We sell measuring tools to toolrooms and inspection benches, and want our own dial height gauge for measuring and marking out on a surface plate.
Users read it many times an hour and don't want batteries.

1. Volume is 3,000 a year. Works cost should stay below 180 euros.
2. It measures and scribes from the plate's surface up to 300 mm.
3. It reads to 0.01 mm, with dial marks at least 1.2 mm apart. Error over the full range is at most 0.05 mm on steel work, at 10 to 30 °C.
4. The dial can be zeroed at any height. Whole millimetres show as figures in two readings, one counting up as the scriber rises and one as it falls. Each resets with one finger, at 6 N or less.
5. Full travel takes no more than 20 turns by hand, at 5 N or less. The scriber stays where it is let go.
6. It locks in under a quarter turn, and locking shifts the height by no more than 0.01 mm.
7. It takes our customers' scribers and holders with a 9 x 9 mm shank, changed without tools.
8. A sideways drag of 4 N at the point, at full height, must not tip it.
9. The sole is flat within 0.005 mm and at least 49 HRC. The scriber's working face is at least 60 HRC.
10. It is at most 520 mm high and 5 kg, on a foot of at most 150 x 85 mm, and is moved with one hand without touching the measuring parts.
11. It works indoors among dust and oily hands, without coolant.
12. We have turning, milling, gear cutting, grinding, sheet metal work, welding and assembly in house. Regular suppliers do sand, die and investment casting, forging, moulding, extrusion, stamping, springs, heat treatment, plating and painting.

---

**What the brief asks of the mechanism**

1. **Three load cases.** Scribing drags 4 N sideways at 300 mm, which is 1,200 N·mm of tipping moment. Cranking lifts the slider, estimated at 7 N, against its guide friction. Measuring has little force, but 0.05 mm of total error leaves no room for play.

**Keeping the point from nodding**

2. **Two round columns, 32 mm apart.** One keyed column is cheaper. But 0.04 mm of key play at 7.5 mm radius swings a point 93 mm away by 0.04 / 7.5 x 93 = 0.5 mm. With a second column it is 0.04 / 32 x 93 = 0.12 mm.

3. **15 mm steel columns.** With the slider at the top, 4 N bows the pair by 4 x 344³ / (3 x 210,000 x 4,970) = 0.05 mm, taken as plain bars. At 10 mm the bow would be five times that. Aluminium would grow 300 x 11.5e-6 x 10 = 0.035 mm more than steel work over 10 °C, so the columns are C45, induction-hardened and chromed.

4. **A vee on one column, slots on the other.** Play of 0.04 mm over the bushes' 78 mm span would move the point 0.04 / 78 x 93 = 0.05 mm in height, the whole allowance. So a sprung bronze pad seats the measuring column, the one nearer the scriber, against two edges in each of its bushes. The other column runs in slots with 0.44 mm of room in the columns' plane, so spacing errors can't bind it. The bores clear the rack teeth.

5. **The same pad holds the slider up.** Its spring gives 18 N/mm x 2.5 mm = 45 N, and the vee edges react with 54 N. At a friction coefficient of 0.12 that is 12 N, against the slider's 7 N.

**Lifting without disturbing the reading**

6. **Rack and pinion.** A leadscrew of 2 mm pitch needs 150 turns for 300 mm. A 12-tooth, module 0.5 pinion lifts 18.85 mm a turn, so 16 turns do it. The handle sits at 32 mm radius: (12 + 7) x 3 / 32 = 1.8 N.

7. **Drive on one column, measure on the other.** Gearing the dial from the drive shaft saves a rack. But that pinion has 0.06 mm of backlash, six divisions. The two columns are alike, turned so that their racks face inwards.

8. **Standard tooth sizes.** A 1 mm rack pitch gives exact trains but needs special cutters, which the cost aim rules out. With module 0.5, the dial train of 77/16 x 47/12 turns 18.849 times for 18.8496 mm, which is 0.0095 mm short at 300 mm.

**Reading hundredths and whole millimetres**

9. **One pointer turn per millimetre.** The marks end at 26.5 mm radius. Two hundred divisions there would be 0.83 mm apart, too close; one hundred are 1.67 mm apart.

10. **Two equal gear trains to one pointer pinion.** One measures. The other is driven through a hairspring and leans the opposite way, which keeps the meshes on one flank. Both have the same ratio, so the preload stays constant.

11. **Digit wheels.** A small 25 mm dial for 300 mm would have marks 0.26 mm apart. Instead, a large gear drives a worm between two three-digit counters, and the two worm gears turn opposite ways. The units wheel turns once in 10 mm.

12. **Reset by heart cams.** A button swings a yoke. Its pinions leave the wheels, a spring comb squares them, and three fingers push the cams to zero. The stroke is 5.9 mm.

**Holding a height and scribing it**

13. **A lever screw and brass pad.** The lever moves 69° and the screw 0.8 x 69 / 360 = 0.15 mm. The pad keeps the turning screw off the column, and it pushes across the columns' plane, where the scriber has almost no lever.

14. **A low arm and a loop clamp.** The arm hangs beside the slider, so the scriber reaches the plate 2 mm before the lower collars reach their rubber rings. A thumbscrew draws the loop up and squeezes the shank against the arm's foot. The scriber has a carbide tip for the 60 HRC face.

**Weight where it stops tipping**

15. **Iron base.** The 84 mm foot and about 45 N of weight resist 45 x 42 = 1,890 N·mm. A 4 N reset push at the top of the travel needs 4 x 397 = 1,590; a 74 mm foot, with 40 N on it, would resist only 40 x 37 = 1,480 and rock. An aluminium base would take off about 1.6 kg and leave about 1,220, also too little. The iron is pearlitic and nodular, so that the sole can be induction-hardened to over 50 HRC; unhardened it would stay below 35, against the 49 asked. A groove 7.5 mm deep runs round the heel for the fingers.

**Making 3,000 a year**

- Base: sand cast in pearlitic nodular iron GJS-700-2, milled, reamed, sole induction-hardened and then ground, painted. It is parted on its middle plane so that the groove draws.
- Columns: turned, rack cut, induction-hardened, ground, chromed. Hardening changes the pitch, so the first bars are measured and the cutting pitch corrected.
- Housing: die-cast aluminium, open to the rear, with draft. Milling this pocketed shape from solid would cost more at this volume. Guide bores are machined in line, and the bronze bushes are bonded on a setting mandrel.
- Bridge and counter frame: sawn from aluminium extrusion and drilled.
- Gears of the dial and the worm drive: brass, with steel pinions and worm, turned and hobbed. The three pinions that run on the racks are hardened.
- Cover, top plate, dial face, pointer and lever: laser-cut sheet or plate, with bearing holes reamed afterwards.
- Handwheel, digit wheels, the counters' input gears and pinions, yokes, buttons and crystal: injection moulded, with gates kept off the teeth. The moulder is to hot-stamp the figures on the drums in black, 3.5 mm high, with the 0 at the window when the heart cam is home; they aren't in the model yet.
- Arm and scriber: milled, hardened, ground, plated.
- Bought: screws, pins, dowels, washers, threaded insert, dome nut, carbide tip.

**Order of assembly**

1. Stand the columns in the base, pin and screw them, and add the lower rings.
2. Bond bushes and windows into the housing, lower it on, then fit upper rings and bridge.
3. Fit friction pad and spring, then the arm, set parallel to the plate. Add the friction screw and the lock.
4. Close the dial movement on the bench. Wind the hairspring a quarter turn as its pinion enters the rack, and screw the movement on from inside. Add face, pointer and crystal.
5. Build the counters in their frame on the cover, with worm and drive shaft. Fit buttons, cover and handwheel.
6. Clamp the scriber and calibrate with gauge blocks.

**Check against the brief**

1. Cost: not costed; parts and labour have to be priced against the 180 euros before release. The shared column, standard tooth sizes, die-cast housing and moulded counters serve it.
2. Range: met, 0 to 301 mm.
3. Mark spacing: met, 1.35 mm against 1.2 at the inner ends of the longest marks. Error: to be tested; the gearing uses 0.0095 mm, and the hardened rack's pitch must be proved.
4. Zeroing: met, the bezel turns at any height. Two readings: the counters run opposite ways, but can't be read until the drums have their figures. Lost motion plus re-meshing after a reset is estimated at 0.39 mm, under half a count. Reset force: about 4 N estimated, to be tested. One-finger reset: at the estimated 4 N the gauge stands over the full travel. At the top, 45 x 42 = 1,890 N·mm stands against 4 x 397 = 1,590, so the tested reset force has to stay under 4.7 N, or the return springs must be softened.
5. Turns: met, 16 against 20. Effort (about 2 N) and holding (12 N against 7 N): met by calculation, with friction to be confirmed: if oil brings the coefficient below 7 / 99 = 0.07, the friction screw has to be turned in.
6. Lock angle: met, 69° against 90°. Shift: to be tested. The 0.04 mm of play across the columns' plane tilts the 9 mm wide point by about 0.002 mm.
7. Shank: met, in a 9.2 mm loop with a thumbscrew.
8. Tipping: met, 1,890 against 1,200 N·mm.
9. Sole flatness: to be tested. Sole hardness: expected of the induction-hardened nodular iron, over 50 HRC against 49, and to be measured on the ground sole; that costs the treatment and a dearer iron. Scriber face: met by K10 carbide, about 1,600 HV where 60 HRC is about 700.
10. Size and mass: met as drawn, 459 mm, 4.6 kg, foot 136 x 84 mm. A sand casting can vary by more than the 1 mm left to the 85 allowed, so the foot's sides must be milled to width; a narrower foot would rock sooner. One-hand carrying: met by the groove, which leaves 57 mm to grip.
11. Environment: to be tested. Covers keep dust off the gears, but nothing is sealed and the racks are open; if grit shifts the reading, the slider needs wipers.
12. Processes: in house or with the regular suppliers, but the moulder has to confirm the hot-stamping.

Weak spots, which stay open:
- A reset push of more than 4.7 N rocks the gauge at the top of its travel, unless the fingers go behind the slider. A base that brings it to 5 kg would stand 49 x 42 / 397 = 5.2 N. Whether users may steady it from behind is a question for the buyer, not yet answered.
- There is no fine feed. One division is 0.14 mm at the handwheel's rim; if trials show that hands can't set it, one must be added.
- The lock's wave washer is nearly flat when tight, so a worn pad must be replaced by a longer one. The washer leaves 0.07 mm for wear, but after about 0.8 x 21 / 360 = 0.05 mm the lever already needs a quarter turn; if that comes too soon, the pad must be of a harder bronze.

design.py (build123d, millimetres) builds the pieces and their assembly, and ends with product, the parts list, where each made piece names the folder of its shop programs. Its other words: bodies: what moves as one, the first standing still; joins: how the copies of a body hold; joints: a tree, each at 0 in the pose drawn; stops: copies that meet at the end of a range; couples: gears, screws, belts and cables; followers: pushed along until they touch; springs: their two ends; order: each copy with the way it comes from, and how far; show: about six seconds of the product at work; pushed: stays until it is moved on; bends: pressed aside as the other moves; yearly: how many are made in a year; spec: the ratings, loads, sizes and flows of such a product. Part 1 of 2:

FILE: design.py
"""Twin-column dial height gauge, 0 to 300 mm. The handwheel is at -y; dial and counters face +y."""
from itertools import accumulate
from math import acos, asin, atan, atan2, cos, degrees, hypot, pi, radians, sin, sqrt, tan
from typing import NamedTuple

from build123d import *


class Gear(NamedTuple):
    module: float
    teeth: int
    shift: float = 0
    helix: float = 0
    backlash: float = 0.03

    @property
    def r(self):
        return self.module * self.teeth / 2 / cos(radians(self.helix))

    @property
    def d(self):
        return 2 * (self.r + self.module * (1 + self.shift))

    @property
    def root(self):
        return self.r - self.module * (1.25 - self.shift)

    def twist(self, length):
        return degrees(length * tan(radians(self.helix)) / self.r)


def polar(r, angle):
    return r * cos(radians(angle)), r * sin(radians(angle))


PLAY, FINE, TIGHT = 0.04, 0.02, 0.03  # off a shaft that runs, off one that measures, onto one that is pressed in

# Base
BASE_H, HEEL_X, WAIST_X, NOSE_X = 46, -63.5, -20, 30
BODY_R, BODY_NOSE, FOOT_R, FOOT_NOSE, FOOT_H, SHOULDER_H = 36, 23, 42, 26, 9, 14.5
GROOVE_Z, GROOVE_R, GROOVE_DEPTH, GROOVE_END = 27, 9.8, 7.5, -13
RELIEF_X, RELIEF_L, RELIEF_W, RELIEF_DEPTH = -28, 108, 24, 1.5  # under the sole
SEAT_Z, PILOT_D, PILOT_H, BOLT_D, BOLT_HEAD_D, BOLT_Z = 20, 14.7, 0.6, 6.6, 13, 10  # column seats

# Columns and bridge
COLUMN_D, COLUMN_X, COLUMN_THREAD, COLUMN_EDGE, CHROME = 15, 16, 16, 0.8, 0.01
COLUMNS, COLUMN_R = (-COLUMN_X, COLUMN_X), (COLUMN_D - PLAY) / 2 - CHROME
KEY_D, KEY_L, KEY_R, KEY_DEPTH = 2.5, 14, 5.2, 5  # a pin, trapped by the washer, turns each rack to its pinions
KEYS = [(side * (COLUMN_X - KEY_R), 0) for side in (-1, 1)]
RING_D, RING_BORE, RING_H = 20.6, 14.6, 2
BRIDGE_Z, BRIDGE_L, BRIDGE_W, BRIDGE_H, BRIDGE_R, BRIDGE_EDGE, SOCKET = 431, 60, 28, 28, 10, 0.5, 22
SET_SCREWS = [(x, z) for x in COLUMNS for z in (5.5, 14)]
COLUMN_L = BRIDGE_Z + SOCKET - SEAT_Z
NOTCH_Z, NOTCH_L, NOTCH_X = 405, 13, 6.4

# Slider; its origin lies between the columns, at the height of the handwheel
SLIDER_Z, LEFT, RIGHT, HALF_H, CORNER_R = 258, -70, 33, 30, 8
REAR, FLOOR, PARTING, FRONT = -17, 11, 12.5, 15  # depths
WALL, THICK_WALL, ROOM_X, COVER_T, COVER_HOLE, COVER_THREAD = 2.3, 5, -26, 2.5, 2.9, 7
COVER_SCREWS = [(x, side * (HALF_H - inset)) for x, inset in ((LEFT + 3.5, 3.5), (7, 2.7)) for side in (-1, 1)]  # two are behind the handwheel
FRAME_SCREWS = [(-58.5, 10), (-41, -8)]  # the second is behind the handwheel
DOWEL_D, DOWEL_L = 2.5, 6  # two place the cover on the housing, two the counters on the cover
COVER_DOWELS, FRAME_DOWELS = [(-4, side * (HALF_H - THICK_WALL / 2)) for side in (-1, 1)], [(-40, -14), (-40, 14)]

# Guide. A sprung pad seats the measuring column in the vee of its two bushes; the other column runs in slotted bores
COLLAR_D, COLLAR_H, BUSH_D, SPOT_D = 18.5, 9, 17, 19
BUSH = [(COLLAR_D, COLLAR_H), (BUSH_D - PLAY, THICK_WALL)]
VEE_D, VEE_OFFSET, FLOAT = 13, 1.25, 0.2  # both keep the bores clear of the racks' teeth
GIB_D, GIB_L, GIB_BORE, GIB_DEPTH, GIB_SCREW, HOLLOW_D, HOLLOW_DEPTH = 7, 9, 5, 5, 6, 16, 1
GIB, GIB_X = [(GIB_D - PLAY, GIB_L)], COLUMN_X + COLUMN_R - HOLLOW_DEPTH
GIB_SPRING = dict(wire=0.9, outer=4.8, active_coils=6, free_length=12, fitted_length=9.5)  # 45 N

# Lock
LOCK_Z, LUG_Y, LUG_END, PAD_HOLE = HALF_H + COLLAR_H / 2, 9.6, 19.9, 4
PAD = [(PAD_HOLE - 0.1, 4)]
LEVER_L, LEVER_T, LEVER_RADII, LEVER_BORE, LEVER_TAIL, TAIL_R = 24, 8, (6, 3), 6, 5.2, 3.5
CATCH_D, CATCH_L, CATCH_DOWN = 3, 16, 8.2  # the pin that stops the lever's tail
LEVER_TURN = 195  # tight
LOCK_THROW = LEVER_TURN - 90 - degrees(acos((CATCH_DOWN**2 + LEVER_TAIL**2 - (TAIL_R + CATCH_D / 2) ** 2) / (2 * CATCH_DOWN * LEVER_TAIL)))
LOCK_SCREW, LOCK_RELIEF, LOCK_FLAT, LOCK_FLAT_L = [(LEVER_BORE - PLAY, LEVER_T), (5, 9)], (3.8, 1.5), 2.4, 7

PINION, PINION_W, RACK_R = Gear(0.5, 12, 0.3, backlash=0.06), 8, 7
RACK_PITCH = pi * PINION.module
PINION_X = COLUMN_X - RACK_R - PINION.r - PINION.shift * PINION.module
WHEEL_TURN = -22
GAP_Z = SLIDER_Z - radians(WHEEL_TURN) * PINION.r
RACK_GAPS = [GAP_Z + k * RACK_PITCH for k in range(-121, 94)]
LARGE_GEAR, WORM_PINION = Gear(0.4, 95), Gear(0.4, 24)
LARGE_BLANK = [(LARGE_GEAR.d, 2), (12, 2)]
SHAFT_D, FLATS, M4_RELIEF = 6, 4.4, (3, 1.2)
DRIVE_SHAFT = [(4 - PLAY, 3.8), (5, 6.7), (PINION.d, PINION_W), (5, 6), (PINION.d, 1.9), (SHAFT_D + TIGHT, 4), (SHAFT_D - PLAY, 13.3), (4, 5.3)]
DRIVE_Y, LARGE_Y = FRONT - 0.5, REAR + 1.1
BEARING = [(11, 1), (8 + TIGHT, 5.5)]

# Handwheel and handle. The handle is for fast travel, the wheel's rim for the last hundredths
WHEEL_Y, WHEEL_R, WHEEL_H, WHEEL_WALL, LOBES, LOBE_DEPTH = -22.5, 40.6, 14, 2.8, 18, 1.3
DISH_R, DISH_DEPTH, WELL_R, WELL_Z, HUB_Z = 26, 1.5, 7.3, 7, 1
HUB, HUB_SLOT = [(11, WELL_Z - HUB_Z)], (SHAFT_D, FLATS + 0.06)  # knurled, and moulded in
HANDLE_R, HANDLE_BORE, HANDLE_RECESS = 32, 4.5, (6, 3)
HANDLE, SLEEVE, SLEEVE_BORE, INSERT_L, INSERT_DEPTH = [(9.5, 14.8)], [(4.5 - PLAY, 12)], 3.1, 5.7, 7
FLATS_AT = DRIVE_Y - WHEEL_Y + HUB_Z

# Dial. The pointer turns 77/16 x 47/12 times for the 18.85 mm of one turn of a pinion.
# Two like trains lead from the rack to the pointer's pinion; the hairspring in the lower one loads every mesh of both.
DIAL_GEAR, MIDDLE_PINION, MIDDLE_GEAR, POINTER_PINION = Gear(0.3, 77), Gear(0.3, 16), Gear(0.3, 47, -0.3), Gear(0.3, 12, 0.3)
DIAL_X, ARBOR_Z, FIRST_MESH, LAST_MESH = 3, 13.5, DIAL_GEAR.r + MIDDLE_PINION.r, MIDDLE_GEAR.r + POINTER_PINION.r
ARBORS, ARBOR_R = [(PINION_X - DIAL_X, z) for z in (ARBOR_Z, -ARBOR_Z)], hypot(PINION_X - DIAL_X, ARBOR_Z)
MIDDLE_ANGLES = [degrees(atan2(z, x) - acos((LAST_MESH**2 + ARBOR_R**2 - FIRST_MESH**2) / (2 * LAST_MESH * ARBOR_R))) for x, z in ARBORS]
MIDDLES = [polar(LAST_MESH, a) for a in MIDDLE_ANGLES]
PIVOTS, POSTS, DIAL_SCREWS = [(0, 0), *MIDDLES], [polar(21.5, a) for a in (0, 122, -122)], [(-DIAL_X, z) for z in (-20.5, 20.5)]
PLATE_D, PLATE_T, PLATE_REBATE, TOP_PLATE_D, TOP_PLATE_T = 52.9, 4, (49.4, 1.3), 55.2, 1.5
PLATE = [PLATE_REBATE, (PLATE_D, PLATE_T - PLATE_REBATE[1])]
POST_HOLE, PIVOT_D, JOURNAL_D, PILOT_HOLE, SLEEVE_HOLE, GEAR_BORE, FREE_BORE, MIDDLE_BORE, POINTER_HOLE = 4, 2, 4, 8, 6, 2.5, 2.6, 3, 1.5
SPACER = [(POST_HOLE + TIGHT, PLATE_T - 0.2), (5, 5.1), (POST_HOLE - FINE, 1.2)]  # its spigots keep the plates' bearings in line
ARBOR_BUSH = [(PILOT_HOLE - FINE, 10.4), (SLEEVE_HOLE + TIGHT, PLATE_T)]  # it bears right behind the pinion, and places the movement in the housing
ARBOR_Y = FRONT - ARBOR_BUSH[0][1] - 0.1 - PINION_W
TRAIN_Y = FRONT + PLATE_T + 0.1
TOP_Y = FRONT + PLATE_T + SPACER[1][1]
PLATE_HOLES, TOP_HOLES = {SLEEVE_HOLE: ARBORS, PIVOT_D: PIVOTS, POST_HOLE: POSTS}, {PIVOT_D: ARBORS + PIVOTS, POST_HOLE: POSTS}
ARBOR = [(PINION.d, PINION_W), (JOURNAL_D - FINE, 4), (3.6, 10.8), (GEAR_BORE + FINE, 4.7), (PIVOT_D - FINE, 1.8)]
MIDDLE_ARBOR = [(PIVOT_D - PLAY, 2.5), (MIDDLE_PINION.d, 2.2), (MIDDLE_BORE + TIGHT, 2.6), (PIVOT_D - PLAY, 1.8)]
POINTER_ARBOR = [(PIVOT_D - PLAY, 2.5), (2.9, 2.4), (POINTER_PINION.d, 2.4), (PIVOT_D - PLAY, 5.4), (POINTER_HOLE + TIGHT, 1.2)]  # the dial gears' rims pass by its neck
DIAL_BLANK, MIDDLE_BLANK, COLLET = [(DIAL_GEAR.d, 1.5), (4.4, 1.4)], [(MIDDLE_GEAR.d, 1.6)], [(8, 1.6)]
HAIR_WIRE, HAIR_RADII, HAIR_LEG, HAIR_BEND, HAIR_HOLE, HAIR_FREE = 0.3, (3, 3.4, 3.8, 4.2, 4.6, 5), 1.3, 0.5, 0.4, 90
HAIR_IN, HAIR_OUT = (HAIR_RADII[0], -HAIR_BEND), (2 * HAIR_RADII[-1] - HAIR_RADII[-2], HAIR_BEND)
BEZEL, BEZEL_BORES, BEZEL_LEAD = [(59, 10), (60, 7.4)], [(53, 8.8), (55.6, 4.1), (57, 4.5)], (54.2, 1.5)
# The friction ring is a wire of three lobes, which press on the bezel while the arcs between them lie in the plate's rebate
LOBE_WIRE, LOBE_FREE, LOBE_GAP = 0.8, 2.5, 10
LOBE_OUT, LOBE_IN = (BEZEL_BORES[0][0] - LOBE_WIRE) / 2, (PLATE_REBATE[0] + LOBE_WIRE) / 2
LOBE_OFFSET = (LOBE_OUT - LOBE_IN) / (2 - sqrt(3))
LOBE_ARCS = [(LOBE_OUT - LOBE_OFFSET if k % 2 else LOBE_IN + LOBE_OFFSET, 60 if k % 6 else 30 - LOBE_GAP / 2) for k in range(7)]
LOBE_START = Vector(-LOBE_OFFSET, 0) + polar(LOBE_ARCS[0][0], LOBE_GAP / 2)
FACE_Y, FACE_D, FACE_T, FACE_HOLE, EAR_D, TICK_R, TICK_W, TICK_DEPTH = 28, 56.6, 0.8, 3, 2, 26.5, 0.15, 0.3
TICKS = [(3.6 * k, 5 if k % 10 == 0 else 3.8 if k % 5 == 0 else 2.5) for k in range(100)]
POINTER_Y, POINTER_T, CRYSTAL_R, CRYSTAL_H, CRYSTAL_T = FACE_Y + 1.3, 1, BEZEL_BORES[-1][0] / 2 - 0.1, 3.4, 1.2
BEAD_R, BEAD_H = BEZEL_BORES[-1][0] / 2 + 0.3, 1  # the crystal snaps in, and is prised out at the notch that keys the face
GATE_FLAT = BEAD_R - 0.5  # sinks the gate's vestige below the bead

# Counters. A units wheel turns 95/24 x 10/21 times for the same 18.85 mm
WORM, WORM_GEAR = Gear(0.5, 10, helix=45, backlash=0.06), Gear(0.5, 21, helix=45, backlash=0.06)
WORM_X, COUNTER_Y, COUNTER_Z = -PINION_X - LARGE_GEAR.r - WORM_PINION.r, 4, WORM.r + WORM_GEAR.r
COUNTERS, THRUST_D, THRUST_Y = (COUNTER_Z, -COUNTER_Z), 6, 12.8
WORM_SHAFT = [(3 - PLAY, 2), (WORM_PINION.d, 3.6), (5, 14.35), (WORM.d, 6), (5, 5.75), (3 - PLAY, 2.1)]  # 0.1 of end float
WORM_BLANK, AXLE_D, AXLE_FLAT, FLAT_L, MOULDED_PLAY = [(6, 3.2), (WORM_GEAR.d, 4)], 2, 0.7, 5.2, 0.15
FRAME_X, FRAME_W, FRAME_T, FRAME_WEB, FRAME_HALF, FRAME_END = -65.4, 28.9, 1.3, 3.3, 22, 6.4
AXLE_L = WORM_X + WORM_BLANK[1][1] / 2 - FRAME_X + FRAME_T
DIGIT_GEAR, CARRY_PINION = Gear(0.7, 20, -0.25, backlash=0.1), Gear(0.7, 8, 0.25, backlash=0.07)
INPUT_GEAR, DRIVE_PINION = Gear(0.4, 35, backlash=0.16), Gear(0.4, 14, backlash=0.14)  # fine, pointed teeth find their mesh within 0.15 mm of height
INPUT_HUB, INPUT_W = (4.4, 2.6), 1.1
DRUM_R, CARRY_R, DIGIT_PITCH, ZERO_TURN, SIDE_GAP = 7.4, 3.55, 8.2, 9, 0.3
GEAR_W, DRUM_END, RIM_END, CARRY_END, CAM_END = accumulate((1.2, 3.3, 1.1, 1.1, 1.3))  # gear, figures, locking rim, carry teeth, heart cam
RECESS_RADII, RECESS_DEPTH = (1.9, 4.9), CARRY_END - 1
CAM_LOW, CAM_HIGH, CAM_POINT = 1.8, 6, 174  # the heart's point lies between two digits, so that no digit stands at dead centre
DIGITS = [FRAME_W - k * DIGIT_PITCH for k in (3, 2, 1)]
STACK_SPRING = dict(wire=0.2, outer=5, active_coils=3, free_length=9.5, fitted_length=DIGITS[0] + RECESS_DEPTH - INPUT_HUB[1] - INPUT_W)  # 0.15 N takes up all end float
MESH = DIGIT_GEAR.r + CARRY_PINION.r
PIN_D, PINION_BORE, YOKE_PIN_D, PIN_L, SQUARE = 1.5, 1.6, 2, FRAME_W + 2 * FRAME_T, 3.1
PIVOT_UP, BAR_UP, BAR_T, CHEEK_W, SWING, YOKE_GAP = 8.5, 2.2, 2, 4.2, 26.5, 0.15
PINIONS_AT = [2.3, *[x + DRUM_END + SIDE_GAP for x in DIGITS]]  # where each begins, and the last ends
CHEEKS = [(YOKE_GAP, PINIONS_AT[0] - 0.05), (PINIONS_AT[-1], FRAME_W - YOKE_GAP)]
YOKE_HOLES = [(YOKE_PIN_D + 0.05, 0), (PIN_D - FINE, -PIVOT_UP)]
FINGER_T, FINGER_Y, FINGER_DROP, NOSE_R, REACH = 1, 2.3, 0.3, 0.8, hypot(MESH, PIVOT_UP)
AXLE_ANGLE, SEAT_ANGLE = -degrees(atan2(PIVOT_UP, MESH)), 2 * degrees(asin((CAM_LOW + 1.1 * NOSE_R) / 2 / REACH))
STOP_D = 6.5
STOP_AT = (COUNTER_Y - MESH + PIN_D / 2 - STOP_D / 2, 0)
COIL_WIRE, COIL_R, COIL_PITCH, COIL_TURNS, COIL_LEG, COIL_TAIL, COIL_FREE = 0.8, BAR_UP - 0.4, 0.9, 18, 4.5, 35, -105  # fitting winds it tighter: 2.8 N at the button
COIL_X, TAIL_L = 2.8, (COUNTER_Y - MESH - REAR - FRAME_WEB - (COIL_R + COIL_WIRE / 2) * sin(radians(COIL_TAIL))) / cos(radians(COIL_TAIL))
# The aligning comb has a leaf behind each pinion's square, which holds it true to the zeroed wheels while it is out of mesh
LEAF_T, LEAF_W, LEAF_BEND, LEAF_ROOT, LEAF_KNEE, LEAF_END = 0.05, 2, 0.5, 2.4, 8, 13.5
LEAF_RISE = COUNTER_Y - MESH - SQUARE / sqrt(2) - 0.05 - LEAF_T - REAR - FRAME_WEB
LEAVES = [x + (GEAR_W + DRUM_END) / 2 for x in DIGITS]
COMB_SCREWS = [(a + b) / 2 for a, b in zip(LEAVES, LEAVES[1:])]
TOE_R, TOE_OUT, TOE_DOWN = 1.9, 2.8, 3.9  # the toe stands forward, so that it moves along the button's axis
BUTTON_D, BUTTON_X, BUTTON_GAP, RECESS_D, RECESS_Y, BOSS_Y = 4, FRAME_X + 1.3, 0.1, 5, 19.5, 23  # the collar stays in its recess when the button is pressed home
BUTTONS, BUTTON_Y = [(BUTTON_X, z - TOE_DOWN) for z in COUNTERS], COUNTER_Y - MESH + TOE_OUT + TOE_R + BUTTON_GAP
BUTTON_STROKE = BUTTON_GAP + (PIVOT_UP + TOE_DOWN) * sin(radians(SWING)) + TOE_OUT * (1 - cos(radians(SWING)))
BUTTON = [(2, RECESS_Y - BUTTON_Y - 1.2), (RECESS_D - 0.2, 1.2), (BUTTON_D - 0.2, 9.7)]  # pressed home it is nearly flush with its boss, which takes the finger's force
WINDOW_X, WINDOW_L, WINDOW_H, WINDOW_T, APERTURE = FRAME_X + LEAVES[1], 22.2, 5.8, 1, (3.5, 4.4)  # an aperture shows one figure

# Arm, clamp and scriber
SHANK, ARM_X, ARM_W, ARM_TOP, ARM_FOOT, ARM_FOOT_H, ARM_REACH = 9, 32, 10, 10, -74.5, 11, 27.8
ARM_SCREWS, ARM_HOLES, ARM_GRIP, ARM_SLOT = (-8.5, -21), (3.4, 6), 6.5, SHANK + 0.1  # the arm is set true in a slot in the housing's side, then screwed tight
SCRIBER_X, SCRIBER_L, CRANK_AT, SCRIBER_DROP, BEVEL, TIP_L, TIP_T, LAND = 33, 76, 48, 14.5, 30, 11, 1.5, 0.4
CLAMP_X, CLAMP_L, CLAMP_W, CLAMP_H, CLAMP_R, CLAMP_FLOOR, LOOP_W, LOOP_H = 52.3, 18, 14, 32, 1, 3, 9.2, 21
THUMBSCREW = [(13, 5.5), (4, 16.7)]
LOWEST, HIGHEST = SCRIBER_DROP - ARM_FOOT, BRIDGE_Z - RING_H - HALF_H - COLLAR_H  # the scriber meets the plate 2 before the collars meet the rings


def levels(steps):
    return [0, *accumulate(length for _, length in steps)]


def contour(steps, edge=0.2):
    """The (diameter, z) corners of a stepped round piece, with both ends chamfered."""
    z = levels(steps)
    (d0, _), *middle, (d1, top) = [(d, z[k + j]) for k, (d, _) in enumerate(steps) for j in (0, 1)]
    return [(d0 - 2 * edge, 0), (d0, edge), *middle, (d1, top - edge), (d1 - 2 * edge, top)]


def turned(steps, bore=0, edge=0.2):
    with BuildPart() as piece:
        with BuildSketch(Plane.XZ):
            Polygon((bore / 2, 0), *[(d / 2, z) for d, z in contour(steps, edge)], (bore / 2, levels(steps)[-1]), align=None)
        revolve(axis=Axis.Z)
    return piece.part


def rod(d, start, end):
    return Solid.make_cylinder(d / 2, Vector(end).sub(start).length, Plane(start, z_dir=Vector(end) - Vector(start)))


def teeth(gear, tip=None):
    """A gear's outline, with involute flanks and a tooth on +x."""
    pressure = atan(tan(radians(20)) / cos(radians(gear.helix)))
    base, tip, step = gear.r * cos(pressure), tip or gear.d / 2, 360 / gear.teeth
    foot = max(base, gear.root)

    def flank(r, side, turn=0):
        roll = acos(min(base / r, 1))
        half = (pi / 2 + 2 * gear.shift * tan(radians(20)) - gear.backlash / gear.module) / gear.teeth + tan(pressure) - pressure - tan(roll) + roll
        return polar(r, turn + side * degrees(half))

    gap = [flank(foot, 1), *([flank(gear.root, 1), flank(gear.root, -1, step)] if gear.root < foot - 0.05 else []), flank(foot, -1, step)]
    tooth = [Edge.make_three_point_arc(*[flank(r, side) for r in (foot, (foot + tip) / 2, tip)]) for side in (-1, 1)]
    tooth += [Edge.make_three_point_arc(flank(tip, -1), (tip, 0), flank(tip, 1)), *map(Edge.make_line, gap, gap[1:])]
    return Face(Wire([edge.rotate(Axis.Z, k * step) for k in range(gear.teeth) for edge in tooth]))


def geared(steps, *toothed, bore=0):
    """A turned piece with teeth on some of its steps: (gear, step)."""
    z, cores = levels(steps), {k: 2 * gear.root - 0.2 for gear, k in toothed}
    with BuildPart() as piece:
        add(turned([(cores.get(k, d), length) for k, (d, length) in enumerate(steps)], edge=0.1))
        for gear, k in toothed:
            outline, way = Pos(0, 0, z[k]) * teeth(gear), (0, 0, steps[k][1])
            add(Solid.extrude_linear_with_rotation(outline, (0, 0, z[k]), way, gear.twist(way[2])) if gear.helix else Solid.extrude(outline, way))
        if bore:
            Hole(bore / 2)
    return piece.part


def across(y):
    """The x-z plane at that depth, facing the handwheel."""
    return Plane.XZ.offset(-y)


# ---- Frame

def base_plan(r, nose, z):
    with BuildSketch(Plane.XY.offset(z), mode=Mode.PRIVATE) as plan:
        with BuildLine():
            ThreePointArc((HEEL_X, -r), (HEEL_X - r, 0), (HEEL_X, r))
            for side in (-1, 1):
                Line((HEEL_X, side * r), (WAIST_X, side * r))
                TangentArc((WAIST_X, side * r), (NOSE_X, side * nose), tangent=(1, 0))
                Line((NOSE_X, side * nose), (NOSE_X + nose * tan(radians(1.5)), 0))  # draft from the parting
        make_face()
    return plan.sketch

def base_casting():
    groove_y = BODY_R - GROOVE_DEPTH + GROOVE_R
    with BuildPart() as groove:
        with BuildSketch(Plane.YZ.offset(HEEL_X)):
            with Locations((groove_y, GROOVE_Z)):
                Circle(GROOVE_R)
        revolve(axis=Axis((HEEL_X, 0, 0), (0, 0, 1)), revolution_arc=180)
        for y in (-groove_y, groove_y):
            add(rod(2 * GROOVE_R, (HEEL_X, y, GROOVE_Z), (GROOVE_END, y, GROOVE_Z)))
            with Locations((GROOVE_END, y, GROOVE_Z)):
                Sphere(GROOVE_R, arc_size1=0, rotation=(0, 90, 0), align=None)
    with BuildPart() as body:
        extrude(base_plan(BODY_R, BODY_NOSE, SHOULDER_H), BASE_H - SHOULDER_H, dir=(0, 0, 1))
        fillet(body.edges().group_by(Axis.Z)[-1].filter_by(lambda e: e.center().X < NOSE_X), 4)
        add(groove.part, mode=Mode.SUBTRACT)
        fillet(body.edges(Select.NEW), 2.5)
        loft([base_plan(FOOT_R, FOOT_NOSE, FOOT_H), base_plan(BODY_R, BODY_NOSE, SHOULDER_H)], ruled=True)
        extrude(base_plan(FOOT_R, FOOT_NOSE, 0), FOOT_H, dir=(0, 0, 1))
        for z, r in ((FOOT_H, 4), (SHOULDER_H, 2)):
            fillet(body.edges().filter_by(Plane.XY).filter_by_position(Axis.Z, z - 0.1, z + 0.1).filter_by(lambda e: e.center().X < NOSE_X), r)
    return body.part


def seat(x, floor, mouth):
    """A column's reamed seat; the reamer stops short of the drilled floor."""
    step = floor + (PILOT_H if mouth > floor else -PILOT_H)
    return [rod(PILOT_D, (x, 0, floor), (x, 0, step)), rod(COLUMN_D, (x, 0, step), (x, 0, mouth))]


def make_base():
    with BuildPart() as base:
        add(base_casting())
        with BuildSketch():
            with Locations((RELIEF_X, 0)):
                SlotOverall(RELIEF_L, RELIEF_W)
        extrude(amount=RELIEF_DEPTH, mode=Mode.SUBTRACT)
        for x in COLUMNS:
            add([*seat(x, SEAT_Z, BASE_H), rod(BOLT_D, (x, 0, 0), (x, 0, SEAT_Z)), rod(BOLT_HEAD_D, (x, 0, 0), (x, 0, BOLT_Z))], mode=Mode.SUBTRACT)
        add([rod(KEY_D, (*at, BOLT_Z), (*at, SEAT_Z)) for at in KEYS], mode=Mode.SUBTRACT)
    return base.part


def tapped(d, core, depth, at, way):
    """A blind thread and the tap drill's hole beyond it."""
    at, way = Vector(at), Vector(way)
    return [rod(d, at, at + way * depth), rod(core, at, at + way * (depth + 3 * (d - core)))]


def make_column():
    slope, root = tan(radians(20)), RACK_R - 1.25 * PINION.module
    with BuildPart() as gap:
        with BuildSketch(Plane.XZ):
            Polygon([(x, side * (RACK_PITCH / 4 + (x - RACK_R) * slope)) for x, side in ((root, -1), (7.6, -1), (7.6, 1), (root, 1))], align=None)
        extrude(amount=COLUMN_D / 2, both=True)
    with BuildPart() as column:
        add(turned([(2 * COLUMN_R, COLUMN_L)], edge=COLUMN_EDGE), rotation=(0, 0, 180))
        add([*tapped(6, 5, COLUMN_THREAD, (0, 0, 0), (0, 0, 1)), rod(KEY_D + PLAY, (KEY_R, 0, 0), (KEY_R, 0, KEY_DEPTH))], mode=Mode.SUBTRACT)
        with Locations((NOTCH_X, 0, NOTCH_Z - SEAT_Z)):
            Box(2, COLUMN_D, NOTCH_L, align=(Align.MIN, Align.CENTER, Align.MIN), mode=Mode.SUBTRACT)
        with Locations([(0, 0, z - SEAT_Z) for z in RACK_GAPS]):
            add(gap.part, mode=Mode.SUBTRACT)
    return column.part


def make_buffer_ring():
    with BuildPart() as ring:
        with BuildSketch():
            Circle(RING_D / 2)
            Circle(RING_BORE / 2, mode=Mode.SUBTRACT)
        extrude(amount=RING_H)
    return ring.part


def make_bridge():
    with BuildPart() as bridge:
        with BuildSketch():
            RectangleRounded(BRIDGE_L, BRIDGE_W, BRIDGE_R)
        extrude(amount=BRIDGE_H)
        chamfer(bridge.edges().filter_by(Plane.XY), BRIDGE_EDGE)
        add([s for x in COLUMNS for s in seat(x, SOCKET, 0)], mode=Mode.SUBTRACT)
        add([rod(4, (x, -BRIDGE_W / 2, z), (x, 0, z)) for x, z in SET_SCREWS], mode=Mode.SUBTRACT)
    return bridge.part


# ---- Slider

def slider_outline(left, right, half, r):
    """The upper corner over the scriber is well rounded."""
    with BuildSketch(mode=Mode.PRIVATE) as outline:
        Polygon((left, -half), (right, -half), (right, half), (left, half), align=None)
        *others, corner = outline.vertices().sort_by(Axis((0, 0, 0), (1, 1, 0)))
        fillet(corner, CORNER_R)
        fillet(others, r)
    return outline.sketch


def housing_casting():
    grow = (PARTING - REAR) * tan(radians(1))
    with BuildPart() as housing:
        with BuildSketch(across(PARTING)) as outline:
            add(slider_outline(LEFT - grow, RIGHT + 0.3 + grow, HALF_H + grow, 2))
        extrude(amount=PARTING - REAR, taper=1)
        extrude(outline.sketch, PARTING - FRONT, taper=5)
        with BuildSketch(across(PARTING)) as lug:
            with Locations((-COLUMN_X, LOCK_Z - 3)):
                SlotOverall(14.8, 8.8, rotation=90)
            split(bisect_by=Plane.XZ.offset(-HALF_H + 1), keep=Keep.BOTTOM)
        extrude(amount=PARTING - LUG_Y, taper=2)
        extrude(lug.sketch, PARTING - LUG_END - 0.3, taper=2)
        with BuildSketch(across(FRONT)):
            with Locations(BUTTONS):
                Circle(3.6)
        extrude(amount=FRONT - BOSS_Y, taper=2)
        with BuildSketch(across(REAR)) as room:  # for the counters
            with Locations((LEFT + WALL, 0)):
                Rectangle(ROOM_X - LEFT - WALL, 2 * (HALF_H - WALL), align=(Align.MIN, Align.CENTER))
            with Locations(COVER_SCREWS):
                Circle(3.1, mode=Mode.SUBTRACT)
            fillet(room.vertices(), 1.6)
        extrude(amount=REAR - PARTING, taper=1.5, mode=Mode.SUBTRACT)
        with BuildSketch(across(REAR)):  # for the columns
            with Locations((RIGHT - THICK_WALL, 0)):
                RectangleRounded(RIGHT - ROOM_X, 2 * (HALF_H - THICK_WALL), 2.5, align=(Align.MAX, Align.CENTER))
        extrude(amount=REAR - FLOOR, taper=1.5, mode=Mode.SUBTRACT)
        inside = housing.edges().filter_by(Plane.XZ).filter_by(lambda e: e.center().Y > 0 and abs(e.center().Z) < HALF_H - 1 and LEFT + 1 < e.center().X < RIGHT - 1)
        fillet(inside.filter_by_position(Axis.Y, FLOOR - 0.1, FRONT + 0.1), 0.6)
        with BuildSketch(across(FRONT)):
            with Locations([(WINDOW_X, z) for z in COUNTERS]):
                SlotOverall(WINDOW_L + 0.5, WINDOW_H + 0.5)
        extrude(amount=WINDOW_T, taper=6, mode=Mode.SUBTRACT)
        with BuildSketch(across(PARTING)):
            with Locations([(FRAME_X + x, z) for x in LEAVES for z in COUNTERS]):
                RectangleRounded(*APERTURE, 0.9)
        extrude(amount=PARTING - FRONT + WINDOW_T, taper=-6, mode=Mode.SUBTRACT)
    return housing.part


BEARING_HOLES = {PILOT_HOLE: [(PINION_X, z) for _, z in ARBORS], 4: [(-PINION_X, 0)], 3: [(WORM_X, 0)]}
FRONT_HOLES = {COVER_HOLE: [(DIAL_X + x, z) for x, z in DIAL_SCREWS], BUTTON_D: BUTTONS, 5: [(-COLUMN_X, LOCK_Z)], CATCH_D - FINE: [(-COLUMN_X, LOCK_Z - CATCH_DOWN)]}


def make_housing():
    with BuildPart() as housing:
        add(housing_casting())
        split(bisect_by=Plane.YZ.offset(RIGHT), keep=Keep.BOTTOM)
        with Locations((ARM_X, 0, 0)):
            Box(ARM_W, ARM_SLOT, 3 * HALF_H, align=(Align.MIN, Align.CENTER, Align.CENTER), mode=Mode.SUBTRACT)
        add([rod(BUSH_D, (x, 0, -2 * HALF_H), (x, 0, 2 * HALF_H)) for x in COLUMNS], mode=Mode.SUBTRACT)
        add([rod(SPOT_D, (x, 0, z), (x, 0, 2 * z)) for x in COLUMNS for z in (-HALF_H, HALF_H)], mode=Mode.SUBTRACT)
        add([rod(d, (x, 0, z), (x, BOSS_Y, z)) for d, places in [*BEARING_HOLES.items(), *FRONT_HOLES.items()] for x, z in places], mode=Mode.SUBTRACT)
        add([rod(RECESS_D, (x, 0, z), (x, RECESS_Y, z)) for x, z in BUTTONS], mode=Mode.SUBTRACT)
        add([rod(THRUST_D, (WORM_X, 0, 0), (WORM_X, THRUST_Y, 0)), rod(10, (-COLUMN_X, LUG_END, LOCK_Z), (-COLUMN_X, BOSS_Y, LOCK_Z))], mode=Mode.SUBTRACT)
        add([rod(d, (RIGHT, 0, z), (RIGHT - 7, 0, z)) for d, z in [(GIB_D, 0), *[(3, z) for z in ARM_SCREWS]]], mode=Mode.SUBTRACT)
        add([s for x, z in COVER_SCREWS for s in tapped(2.5, 2.05, COVER_THREAD, (x, REAR, z), (0, 1, 0))], mode=Mode.SUBTRACT)
        add([rod(DOWEL_D - FINE, (x, REAR, z), (x, REAR + DOWEL_L - 1.5, z)) for x, z in COVER_DOWELS], mode=Mode.SUBTRACT)
    return housing.part


COVER_FITS = {8: [(-PINION_X, 0)], 3: [(WORM_X, 0)], DOWEL_D + PLAY: COVER_DOWELS + FRAME_DOWELS[:1]}
DOWEL_SLOT = (DOWEL_D + 0.5, DOWEL_D + PLAY)  # the counters' second dowel only keeps them from turning


def make_cover():
    with BuildPart() as cover:
        with BuildSketch():
            add(slider_outline(LEFT, RIGHT - 0.3, HALF_H, 1.5))
            with Locations(COVER_SCREWS + FRAME_SCREWS):
                Circle(COVER_HOLE / 2, mode=Mode.SUBTRACT)
            for d, places in COVER_FITS.items():
                with Locations(places):
                    Circle(d / 2, mode=Mode.SUBTRACT)
            with Locations(FRAME_DOWELS[1]):
                SlotOverall(*DOWEL_SLOT, rotation=90, mode=Mode.SUBTRACT)
        extrude(amount=COVER_T)
    return cover.part


def make_guide_bush():
    with BuildPart() as bush:
        add(turned(BUSH, COLUMN_D))
        with Locations((-VEE_OFFSET, 0)):
            Hole(VEE_D / 2)
    return bush.part


def make_float_bush():
    with BuildPart() as bush:
        add(turned(BUSH))
        with BuildSketch():
            SlotCenterToCenter(2 * FLOAT, COLUMN_D)
        extrude(amount=levels(BUSH)[-1], mode=Mode.SUBTRACT)
    return bush.part


def make_lock_bush():
    with BuildPart() as bush:
        add(make_float_bush())
        add(rod(PAD_HOLE, (0, 0, COLLAR_H / 2), (0, COLLAR_D, COLLAR_H / 2)), mode=Mode.SUBTRACT)
    return bush.part


def make_friction_pad():
    """A cup for the spring, with its face hollowed to the column."""
    with BuildPart() as pad:
        add(turned(GIB))
        add([rod(GIB_BORE, (0, 0, GIB_L - GIB_DEPTH), (0, 0, GIB_L)), rod(HOLLOW_D, *[(0, y, HOLLOW_DEPTH - HOLLOW_D / 2) for y in (-GIB_D, GIB_D)])], mode=Mode.SUBTRACT)
    return pad.part


def coil_spring(wire, outer, fitted_length, **_):
    with BuildPart() as spring:
        Cylinder(outer / 2, fitted_length, align=(Align.CENTER, Align.CENTER, Align.MIN))
        Hole(outer / 2 - wire)
    return spring.part


def make_friction_spring():
    return coil_spring(**GIB_SPRING)


def relieved(steps, relief):
    """A screw's steps, with a relief where its thread meets the shoulder."""
    (d, length) = steps[-1]
    return [*steps[:-1], relief, (d, length - relief[1])]


def make_lock_screw():
    """Its flat is timed to the thread, and the pad is picked for length, so that the lever comes tight as drawn."""
    with BuildPart() as piece:
        add(turned(relieved(LOCK_SCREW, LOCK_RELIEF), edge=0.4))
        with Locations((-LOCK_FLAT, 0)):
            Box(1, LEVER_BORE, LOCK_FLAT_L, align=(Align.MAX, Align.CENTER, Align.MIN), mode=Mode.SUBTRACT)
    return piece.part


def lever_outline():
    hub, end = LEVER_RADII
    flank = degrees(acos((hub - end) / LEVER_L))
    with BuildSketch(mode=Mode.PRIVATE) as outline:
        Circle(hub)
        with Locations((LEVER_L, 0)):
            Circle(end)
        SlotCenterPoint((0, 0), (-LEVER_TAIL, 0), 2 * TAIL_R)
        Polygon([Vector(x, 0) + polar(r, side * flank) for x, r, side in ((0, hub, -1), (LEVER_L, end, -1), (LEVER_L, end, 1), (0, hub, 1))], align=None)
    return outline.sketch


def make_lock_lever():
    """Its set screw bears on the lock screw's flat."""
    with BuildPart() as lever:
        extrude(lever_outline(), LEVER_T)
        Hole(LEVER_BORE / 2)
        add(rod(4, (0, 0, LEVER_T / 2), (-LEVER_L, 0, LEVER_T / 2)), mode=Mode.SUBTRACT)
    return lever.part


def make_lock_pad():
    return turned(PAD)


# ---- Drive

def make_drive_shaft():
    with BuildPart() as shaft:
        add(geared(relieved(DRIVE_SHAFT, M4_RELIEF), (PINION, 2)))
        with Locations([(0, side * (FLATS / 2 + 1), FLATS_AT) for side in (-1, 1)]):
            Box(SHAFT_D, 2, WHEEL_H, align=(Align.CENTER, Align.CENTER, Align.MIN), mode=Mode.SUBTRACT)
    return shaft.part


def make_bearing():
    return turned(BEARING, SHAFT_D)


def make_large_gear():
    return geared(LARGE_BLANK, (LARGE_GEAR, 0), bore=SHAFT_D)


def make_hub():
    with BuildPart() as hub:
        add(turned(HUB, edge=0.1))
        Box(*HUB_SLOT, WHEEL_H, mode=Mode.SUBTRACT)
    return hub.part


def make_handwheel():
    hub, dish, inner = HUB[0][0] / 2, WHEEL_H - DISH_DEPTH, WHEEL_R - LOBE_DEPTH - WHEEL_WALL
    with BuildPart() as wheel:
        with BuildSketch(Plane.XZ) as section:
            Polygon((hub, HUB_Z), (hub + 2.4, HUB_Z), (hub + 2.5, WELL_Z - WHEEL_WALL), (WELL_R + 1.9, WELL_Z - WHEEL_WALL), (WELL_R + 2.2, dish - WHEEL_WALL),
                    (DISH_R, dish - WHEEL_WALL), (DISH_R + 2, WHEEL_H - WHEEL_WALL), (inner - 0.2, WHEEL_H - WHEEL_WALL), (inner, 0), (WHEEL_R, 0),
                    (WHEEL_R - 0.25, WHEEL_H), (DISH_R + 0.5, WHEEL_H), (DISH_R - 1.5, dish), (WELL_R, dish), (WELL_R - 0.2, WELL_Z), (hub, WELL_Z), align=None)
            fillet(section.vertices().group_by(Axis.Y)[-1].sort_by(Axis.X)[-1], 3)
        revolve(axis=Axis.Z)
        with PolarLocations(WHEEL_R - LOBE_DEPTH + 30, LOBES, 180 / LOBES):
            Cone(30, 30.25, WHEEL_H, align=(Align.CENTER, Align.CENTER, Align.MIN), mode=Mode.SUBTRACT)
        with BuildSketch(Plane.XY.offset(WHEEL_H - 1)):  # boss for the handle's insert
            with Locations((HANDLE_R, 0)):
                Circle(4)
            with Locations((HANDLE_R + 4, 0)):
                Rectangle(3, 1.6)
        extrude(amount=-8, taper=1)
        add([rod(d, (HANDLE_R, 0, WHEEL_H), (HANDLE_R, 0, WHEEL_H - depth)) for d, depth in ((4, INSERT_L), (3.4, INSERT_DEPTH))], mode=Mode.SUBTRACT)
    return wheel.part


def make_handle():
    with BuildPart() as handle:
        add(turned(HANDLE, edge=0.6))
        with Locations((0, 0, HANDLE[0][1])):
            CounterBoreHole(HANDLE_BORE / 2, HANDLE_RECESS[0] / 2, HANDLE_RECESS[1])
    return handle.part


def make_handle_sleeve():
    return turned(SLEEVE, SLEEVE_BORE, 0.1)


# ---- Dial

def make_movement_plate():
    with BuildPart() as plate:
        add(turned(PLATE))
        for hole, places in (PLATE_HOLES | {2.5: DIAL_SCREWS}).items():
            with Locations([(x, -z) for x, z in places]):
                Hole(hole / 2)
    return plate.part


def make_top_plate():
    with BuildPart() as plate:
        with BuildSketch():
            Circle(TOP_PLATE_D / 2)
        extrude(amount=TOP_PLATE_T)
        for hole, places in TOP_HOLES.items():
            with Locations([(x, -z) for x, z in places]):
                Hole(hole / 2)
    return plate.part


def make_spacer():
    return turned(SPACER, 2.5, 0.1)


def make_arbor_bush():
    return turned(ARBOR_BUSH, JOURNAL_D)


def make_measuring_arbor():
    return geared(ARBOR, (PINION, 0))


def make_measuring_gear():
    return geared(DIAL_BLANK, (DIAL_GEAR, 0), bore=GEAR_BORE)


def hooked(blank, at):
    with BuildPart() as piece:
        add(blank)
        with Locations(at):
            Hole(HAIR_HOLE / 2)
    return piece.part


def make_preload_gear():
    return hooked(geared(DIAL_BLANK, (DIAL_GEAR, 0), bore=FREE_BORE), HAIR_OUT)


def make_collet():
    return hooked(turned(COLLET, GEAR_BORE, 0.1), HAIR_IN)


def wire(path, d):
    with BuildPart() as piece:
        with BuildSketch(Plane(path @ 0, z_dir=path % 0)):
            Circle(d / 2)
        sweep(path=path)
    return piece.part


def make_hairspring():
    with BuildLine() as path:
        edge = Line((*HAIR_IN, HAIR_BEND + HAIR_LEG), (*HAIR_IN, HAIR_BEND))
        edge = TangentArc(edge @ 1, (HAIR_RADII[0], 0), tangent=edge % 1)
        for k, r in enumerate(HAIR_RADII):
            edge = TangentArc(edge @ 1, edge @ 1 + (-2 * r * (-1) ** k, 0), tangent=edge % 1)
        edge = TangentArc(edge @ 1, (*HAIR_OUT, -HAIR_BEND), tangent=edge % 1)
        Line(edge @ 1, (*HAIR_OUT, -HAIR_BEND - HAIR_LEG))
    return wire(path.wire(), HAIR_WIRE)


def make_middle_pinion():
    return geared(MIDDLE_ARBOR, (MIDDLE_PINION, 1))


def make_middle_gear():
    return geared(MIDDLE_BLANK, (MIDDLE_GEAR, 0), bore=MIDDLE_BORE)

def make_pointer_pinion():
    return geared(POINTER_ARBOR, (POINTER_PINION, 2))


def make_pointer():
    with BuildPart() as pointer:
        with BuildSketch():
            Polygon((-8, -1.4), (TICK_R - 1.5, -0.25), (TICK_R - 1.5, 0.25), (-8, 1.4), align=None)
            Circle(2.6)
            Circle(POINTER_HOLE / 2, mode=Mode.SUBTRACT)
        extrude(amount=POINTER_T)
    return pointer.part


def make_friction_ring():
    with BuildLine() as path:
        at, heading = LOBE_START, Vector(polar(1, 90 + LOBE_GAP / 2))
        for r, angle in LOBE_ARCS:
            edge = JernArc(at, heading, r, angle)
            at, heading = edge @ 1, edge % 1
    return wire(path.wire(), LOBE_WIRE)


BEZEL_Z = levels(BEZEL_BORES)
BEZEL_INSIDE = [(BEZEL_BORES[0][0], 0), (BEZEL_BORES[0][0], BEZEL_Z[1] - BEZEL_LEAD[1]), (BEZEL_LEAD[0], BEZEL_Z[1]),
                *[(BEZEL_BORES[k][0], BEZEL_Z[k + j]) for k in (1, 2) for j in (0, 1)]]
BEAD_GROOVE = (2 * BEAD_R + 0.2, BEZEL_Z[2] + FACE_T - 0.2, BEZEL_Z[2] + FACE_T + BEAD_H + 0.05)


def make_bezel():
    d, low, high = BEAD_GROOVE
    with BuildPart() as bezel:
        add(turned(BEZEL, edge=0.4))
        with BuildSketch(Plane.XZ):
            Polygon((0, 0), *[(bore / 2, z) for bore, z in BEZEL_INSIDE], (0, BEZEL_Z[-1]), align=None)
        revolve(axis=Axis.Z, mode=Mode.SUBTRACT)
        add([rod(d, (0, 0, low), (0, 0, high)), rod(EAR_D, (0, FACE_D / 2, BEZEL_Z[2]), (0, FACE_D / 2, BEZEL_Z[-1]))], mode=Mode.SUBTRACT)
    return bezel.part


def face_outline():
    with BuildSketch(mode=Mode.PRIVATE) as outline:
        Circle(FACE_D / 2)
        with Locations((-FACE_D / 2, 0)):
            Circle(EAR_D / 2 - 0.1)
    return outline.sketch


def make_dial_face():
    with BuildPart() as face:
        extrude(face_outline(), FACE_T)
        Hole(FACE_HOLE / 2)
        add([Solid.make_box(length, TICK_W, TICK_DEPTH, Plane((TICK_R - length, -TICK_W / 2, FACE_T - TICK_DEPTH))).rotate(Axis.Z, angle)
             for angle, length in TICKS], mode=Mode.SUBTRACT)
    return face.part


def make_crystal():
    r = CRYSTAL_R
    with BuildPart() as crystal:
        with BuildSketch(Plane.XZ):
            Polygon((r - CRYSTAL_T, 0), (r - 0.05, 0), (BEAD_R, BEAD_H - 0.3), (BEAD_R, BEAD_H), (r, BEAD_H), (r, CRYSTAL_H - 0.6), (r - 0.6, CRYSTAL_H),
                    (0, CRYSTAL_H), (0, CRYSTAL_H - CRYSTAL_T), (r - CRYSTAL_T - 0.2, CRYSTAL_H - CRYSTAL_T), align=None)
        revolve(axis=Axis.Z)
        split(bisect_by=Plane.YZ.offset(GATE_FLAT), keep=Keep.BOTTOM)
    return crystal.part


# ---- Counters

def make_worm():
    return geared(WORM_SHAFT, (WORM_PINION, 1), (WORM, 3))


def make_worm_gear():
    return geared(WORM_BLANK, (WORM_GEAR, 1), bore=AXLE_D - FINE)


def make_wheel_shaft():
    """A flat carries the input gear; the other end is knurled for the worm gear."""
    with BuildPart() as shaft:
        add(turned([(AXLE_D, AXLE_L)]))
        with Locations((AXLE_FLAT, 0)):
            Box(1, AXLE_D, 2 * FLAT_L, align=(Align.MIN, Align.CENTER, Align.CENTER), mode=Mode.SUBTRACT)
    return shaft.part


FRAME_HOLES = {AXLE_D + 0.05: (COUNTER_Y, 0), YOKE_PIN_D - FINE: (COUNTER_Y - MESH, PIVOT_UP), STOP_D: STOP_AT}
WEB_HOLES = {2.5: FRAME_SCREWS, 2: [(FRAME_X + x, 0) for x in COMB_SCREWS], DOWEL_D - FINE: FRAME_DOWELS}
FRAME_HALF_SECTION = [(FRAME_W / 2 + FRAME_T, REAR), (FRAME_W / 2 + FRAME_T, FRAME_END), (FRAME_W / 2, FRAME_END), (FRAME_W / 2, REAR + FRAME_WEB + 0.6), (FRAME_W / 2 - 0.6, REAR + FRAME_WEB)]
FRAME_SECTION = [(FRAME_X + FRAME_W / 2 + side * x, y) for side in (1, -1) for x, y in FRAME_HALF_SECTION[::side]]


def make_counter_frame():
    with BuildPart() as frame:
        with BuildSketch():
            Polygon(FRAME_SECTION, align=None)
        extrude(amount=FRAME_HALF, both=True)
        add([rod(d, (LEFT, y, z + up), (0, y, z + up)) for d, (y, up) in FRAME_HOLES.items() for z in COUNTERS], mode=Mode.SUBTRACT)
        add([rod(d, (x, REAR, z), (x, 0, z)) for d, places in WEB_HOLES.items() for x, z in places], mode=Mode.SUBTRACT)
    return frame.part


def make_input_gear():
    d, length = INPUT_HUB
    with BuildPart() as gear:
        extrude(Pos(0, 0, length) * teeth(INPUT_GEAR), INPUT_W, dir=(0, 0, 1))
        add(rod(d, (0, 0, 0), (0, 0, length)))
        with BuildSketch():
            Circle((AXLE_D - TIGHT) / 2)
            split(bisect_by=Plane.YZ.offset(AXLE_FLAT), keep=Keep.BOTTOM)
        extrude(amount=length + INPUT_W, mode=Mode.SUBTRACT)
    return gear.part


def make_stack_spring():
    return coil_spring(**STACK_SPRING)


def heart(turn):
    """One flank of the cam, a spiral that beats the friction of finger and shaft alike all the way."""
    low, high = CAM_LOW + AXLE_D / 2, CAM_HIGH + AXLE_D / 2
    return [polar(low * (high / low) ** (k / 8) - AXLE_D / 2, turn * k / 8) for k in range(9)]


def make_digit_wheel():
    """Gear, drum, locking rim with its notch, two carry teeth, and heart cam."""
    with BuildPart() as wheel:
        extrude(teeth(DIGIT_GEAR), CARRY_END, dir=(0, 0, 1))
        with BuildSketch(Plane.XY.offset(RIM_END)):
            Circle(DRUM_R + 1)
            Polygon((0, 0), polar(10, 135), polar(10, 171), align=None, mode=Mode.SUBTRACT)
            Circle(DIGIT_GEAR.root - 0.1, mode=Mode.SUBTRACT)
        extrude(amount=CARRY_END - RIM_END, mode=Mode.SUBTRACT)
        with BuildSketch(Plane.XY.offset(RIM_END)):
            Circle(DRUM_R + 1)
            Polygon((0, 0), polar(10, 144), polar(10, 162), align=None, mode=Mode.SUBTRACT)
        extrude(amount=DRUM_END - RIM_END)
        add(rod(2 * DRUM_R, (0, 0, GEAR_W), (0, 0, DRUM_END)))
        Cylinder(DRUM_R, 3 * DIGIT_PITCH, mode=Mode.INTERSECT)
        with BuildSketch(Plane.XY.offset(CARRY_END).rotated((0, 0, 90 + AXLE_ANGLE + SEAT_ANGLE / 2 - ZERO_TURN))):
            with BuildLine():
                for turn in (CAM_POINT, CAM_POINT - 360):
                    Spline(heart(turn))
            make_face()
        extrude(amount=CAM_END - CARRY_END)
        add(rod(2 * CAM_LOW - 0.2, (0, 0, CAM_END), (0, 0, DIGIT_PITCH)))
        with BuildSketch():
            Circle(RECESS_RADII[1])
            Circle(RECESS_RADII[0], mode=Mode.SUBTRACT)
        extrude(amount=RECESS_DEPTH, taper=2, mode=Mode.SUBTRACT)
        Hole((AXLE_D + MOULDED_PLAY) / 2)
    return wheel.part


def pinion(first, first_w, toothed):
    """A first set of teeth, then the eight that drive a digit wheel, then the square for the aligning leaf."""
    with BuildPart() as piece:
        extrude(first, first_w, dir=(0, 0, 1))
        extrude(Pos(0, 0, first_w) * teeth(CARRY_PINION, CARRY_R), toothed - first_w, dir=(0, 0, 1))
        with BuildSketch(Plane.XY.offset(toothed)):
            Rectangle(SQUARE, SQUARE)
        extrude(amount=DRUM_END - GEAR_W + 2 * SIDE_GAP - 0.05)
        Hole(PINION_BORE / 2)
    return piece.part


FINE_W, LONG_W, FINE_TURN = DIGITS[0] - SIDE_GAP - PINIONS_AT[0], RIM_END - DRUM_END, 90 / DRIVE_PINION.teeth


def make_drive_pinion():
    """Its fine teeth stand a quarter pitch off the square, so that none meets the input gear at dead centre."""
    return pinion(Rot(0, 0, FINE_TURN) * teeth(DRIVE_PINION), FINE_W, FINE_W + GEAR_W)


def make_carry_pinion():
    """Every other tooth runs on, to lie against the rim of the wheel before it."""
    with BuildSketch() as long_teeth:
        add(teeth(CARRY_PINION, CARRY_R))
        with PolarLocations(CARRY_R, 4):
            Rectangle(2 * (CARRY_R - CARRY_PINION.root + 0.1), 1.6, mode=Mode.SUBTRACT)
    return pinion(long_teeth.sketch, LONG_W, DIGIT_PITCH - DRUM_END + GEAR_W - 2 * SIDE_GAP)


def make_pinion_pin():
    """Knurled where it lies in the yoke's thick cheek."""
    return turned([(PIN_D, PIN_L)])


def make_yoke_pin():
    return turned([(YOKE_PIN_D, PIN_L)])


def make_aligning_comb():
    """Its origin lies on the frame's web, at the left wall."""
    half = [(LEAF_T / 2, LEAF_ROOT), (LEAF_T / 2 + LEAF_RISE, LEAF_KNEE), (LEAF_T / 2 + LEAF_RISE, LEAF_END)]
    with BuildPart() as comb:
        with Locations((LEAVES[1], LEAF_T / 2, 0)):
            Box(LEAVES[2] - LEAVES[0] + LEAF_W, LEAF_T, 2 * LEAF_ROOT - 1)
        for x in LEAVES:
            with BuildLine(Plane.YZ.offset(x)) as path:
                FilletPolyline([(y, -z) for y, z in half[::-1]] + half, radius=LEAF_BEND + LEAF_T / 2)
            with BuildSketch(Plane.XY.offset(-LEAF_END)):
                with Locations((x, half[-1][0])):
                    Rectangle(LEAF_W, LEAF_T)
            sweep(path=path.wire())
        add([rod(2.2, (x, -1, 0), (x, 1, 0)) for x in COMB_SCREWS], mode=Mode.SUBTRACT)
    return comb.part


def make_yoke(holes=YOKE_HOLES):
    """Its origin lies on the pivot, at the frame's left wall."""
    pin, toe = Vector(0, -PIVOT_UP), Vector(TOE_OUT, -PIVOT_UP - TOE_DOWN)
    y, z = polar(REACH, AXLE_ANGLE + SEAT_ANGLE + SWING)
    nose, top = NOSE_R * sqrt(2) - z - FINGER_DROP, BAR_UP + BAR_T
    with BuildPart() as yoke:
        with BuildSketch(Plane.XY.offset(BAR_UP)):
            with Locations((YOKE_GAP, -CHEEK_W / 2)):
                Rectangle(FRAME_W - 2 * YOKE_GAP, 7, align=Align.MIN)
        extrude(amount=BAR_T, taper=2)
        chamfer(yoke.edges().group_by(Axis.Z)[-1].sort_by(Axis.X)[0], 1.5)  # clears the housing's corner
        for k, (left, right) in enumerate(CHEEKS):
            with BuildSketch(Plane.YZ.offset(left)):
                Polygon((-CHEEK_W / 2, BAR_UP), (-TOE_R, -PIVOT_UP), (TOE_R, -PIVOT_UP), (CHEEK_W / 2, BAR_UP), align=None)
                with Locations(pin):
                    Circle(TOE_R)
                if k == 0:
                    SlotCenterPoint((pin + toe) / 2, toe, 2 * TOE_R)
            extrude(amount=right - left)
            with BuildSketch(Plane.XZ):  # draft
                for face, lean in ((left, 0.16), (right, -0.16)):
                    Polygon((face, BAR_UP), (face + lean, -15), (face - lean, -15), align=None)
            extrude(amount=2 * CHEEK_W, both=True, mode=Mode.SUBTRACT)
        with BuildSketch(*[Plane.YZ.offset(x + (CARRY_END + DIGIT_PITCH) / 2) for x in DIGITS]) as finger:
            Polygon((FINGER_Y, top), (FINGER_Y, -FINGER_DROP), (y - nose, -FINGER_DROP), (y, -FINGER_DROP - nose), (y + nose, -FINGER_DROP), (y + nose, top), align=None)
            fillet(finger.vertices().sort_by(Axis.Y)[0], NOSE_R)
        extrude(amount=FINGER_T / 2, both=True)
        with Locations((COIL_X + COIL_WIRE, FINGER_Y, BAR_UP)):  # keeps the spring's leg beside the cheek
            Box(1, 2.4, 1.2, align=(Align.MIN, Align.MIN, Align.MAX))
        for d, level in holes:
            add(rod(d, (0, 0, level), (FRAME_W, 0, level)), mode=Mode.SUBTRACT)
    return yoke.part


COIL_END = Vector(*polar(COIL_R, 90 + COIL_TAIL), COIL_PITCH * (COIL_TURNS + COIL_TAIL / 360))
COIL_TIPS = (Vector(COIL_LEG, COIL_R, 0), COIL_END - polar(TAIL_L, COIL_TAIL))


def make_return_spring():
    with BuildLine() as path:
        Line(COIL_TIPS[0], (0, COIL_R))
        add(Edge.make_helix(COIL_PITCH, COIL_END.Z, COIL_R).rotate(Axis.Z, 90))
        Line(COIL_END, COIL_TIPS[1])
    return wire(path.wire(), COIL_WIRE)


def make_reset_button():
    return turned(BUTTON, edge=0.3)


def make_window():
    with BuildPart() as window:
        with BuildSketch():
            SlotOverall(WINDOW_L, WINDOW_H)
        extrude(amount=WINDOW_T)
    return window.part
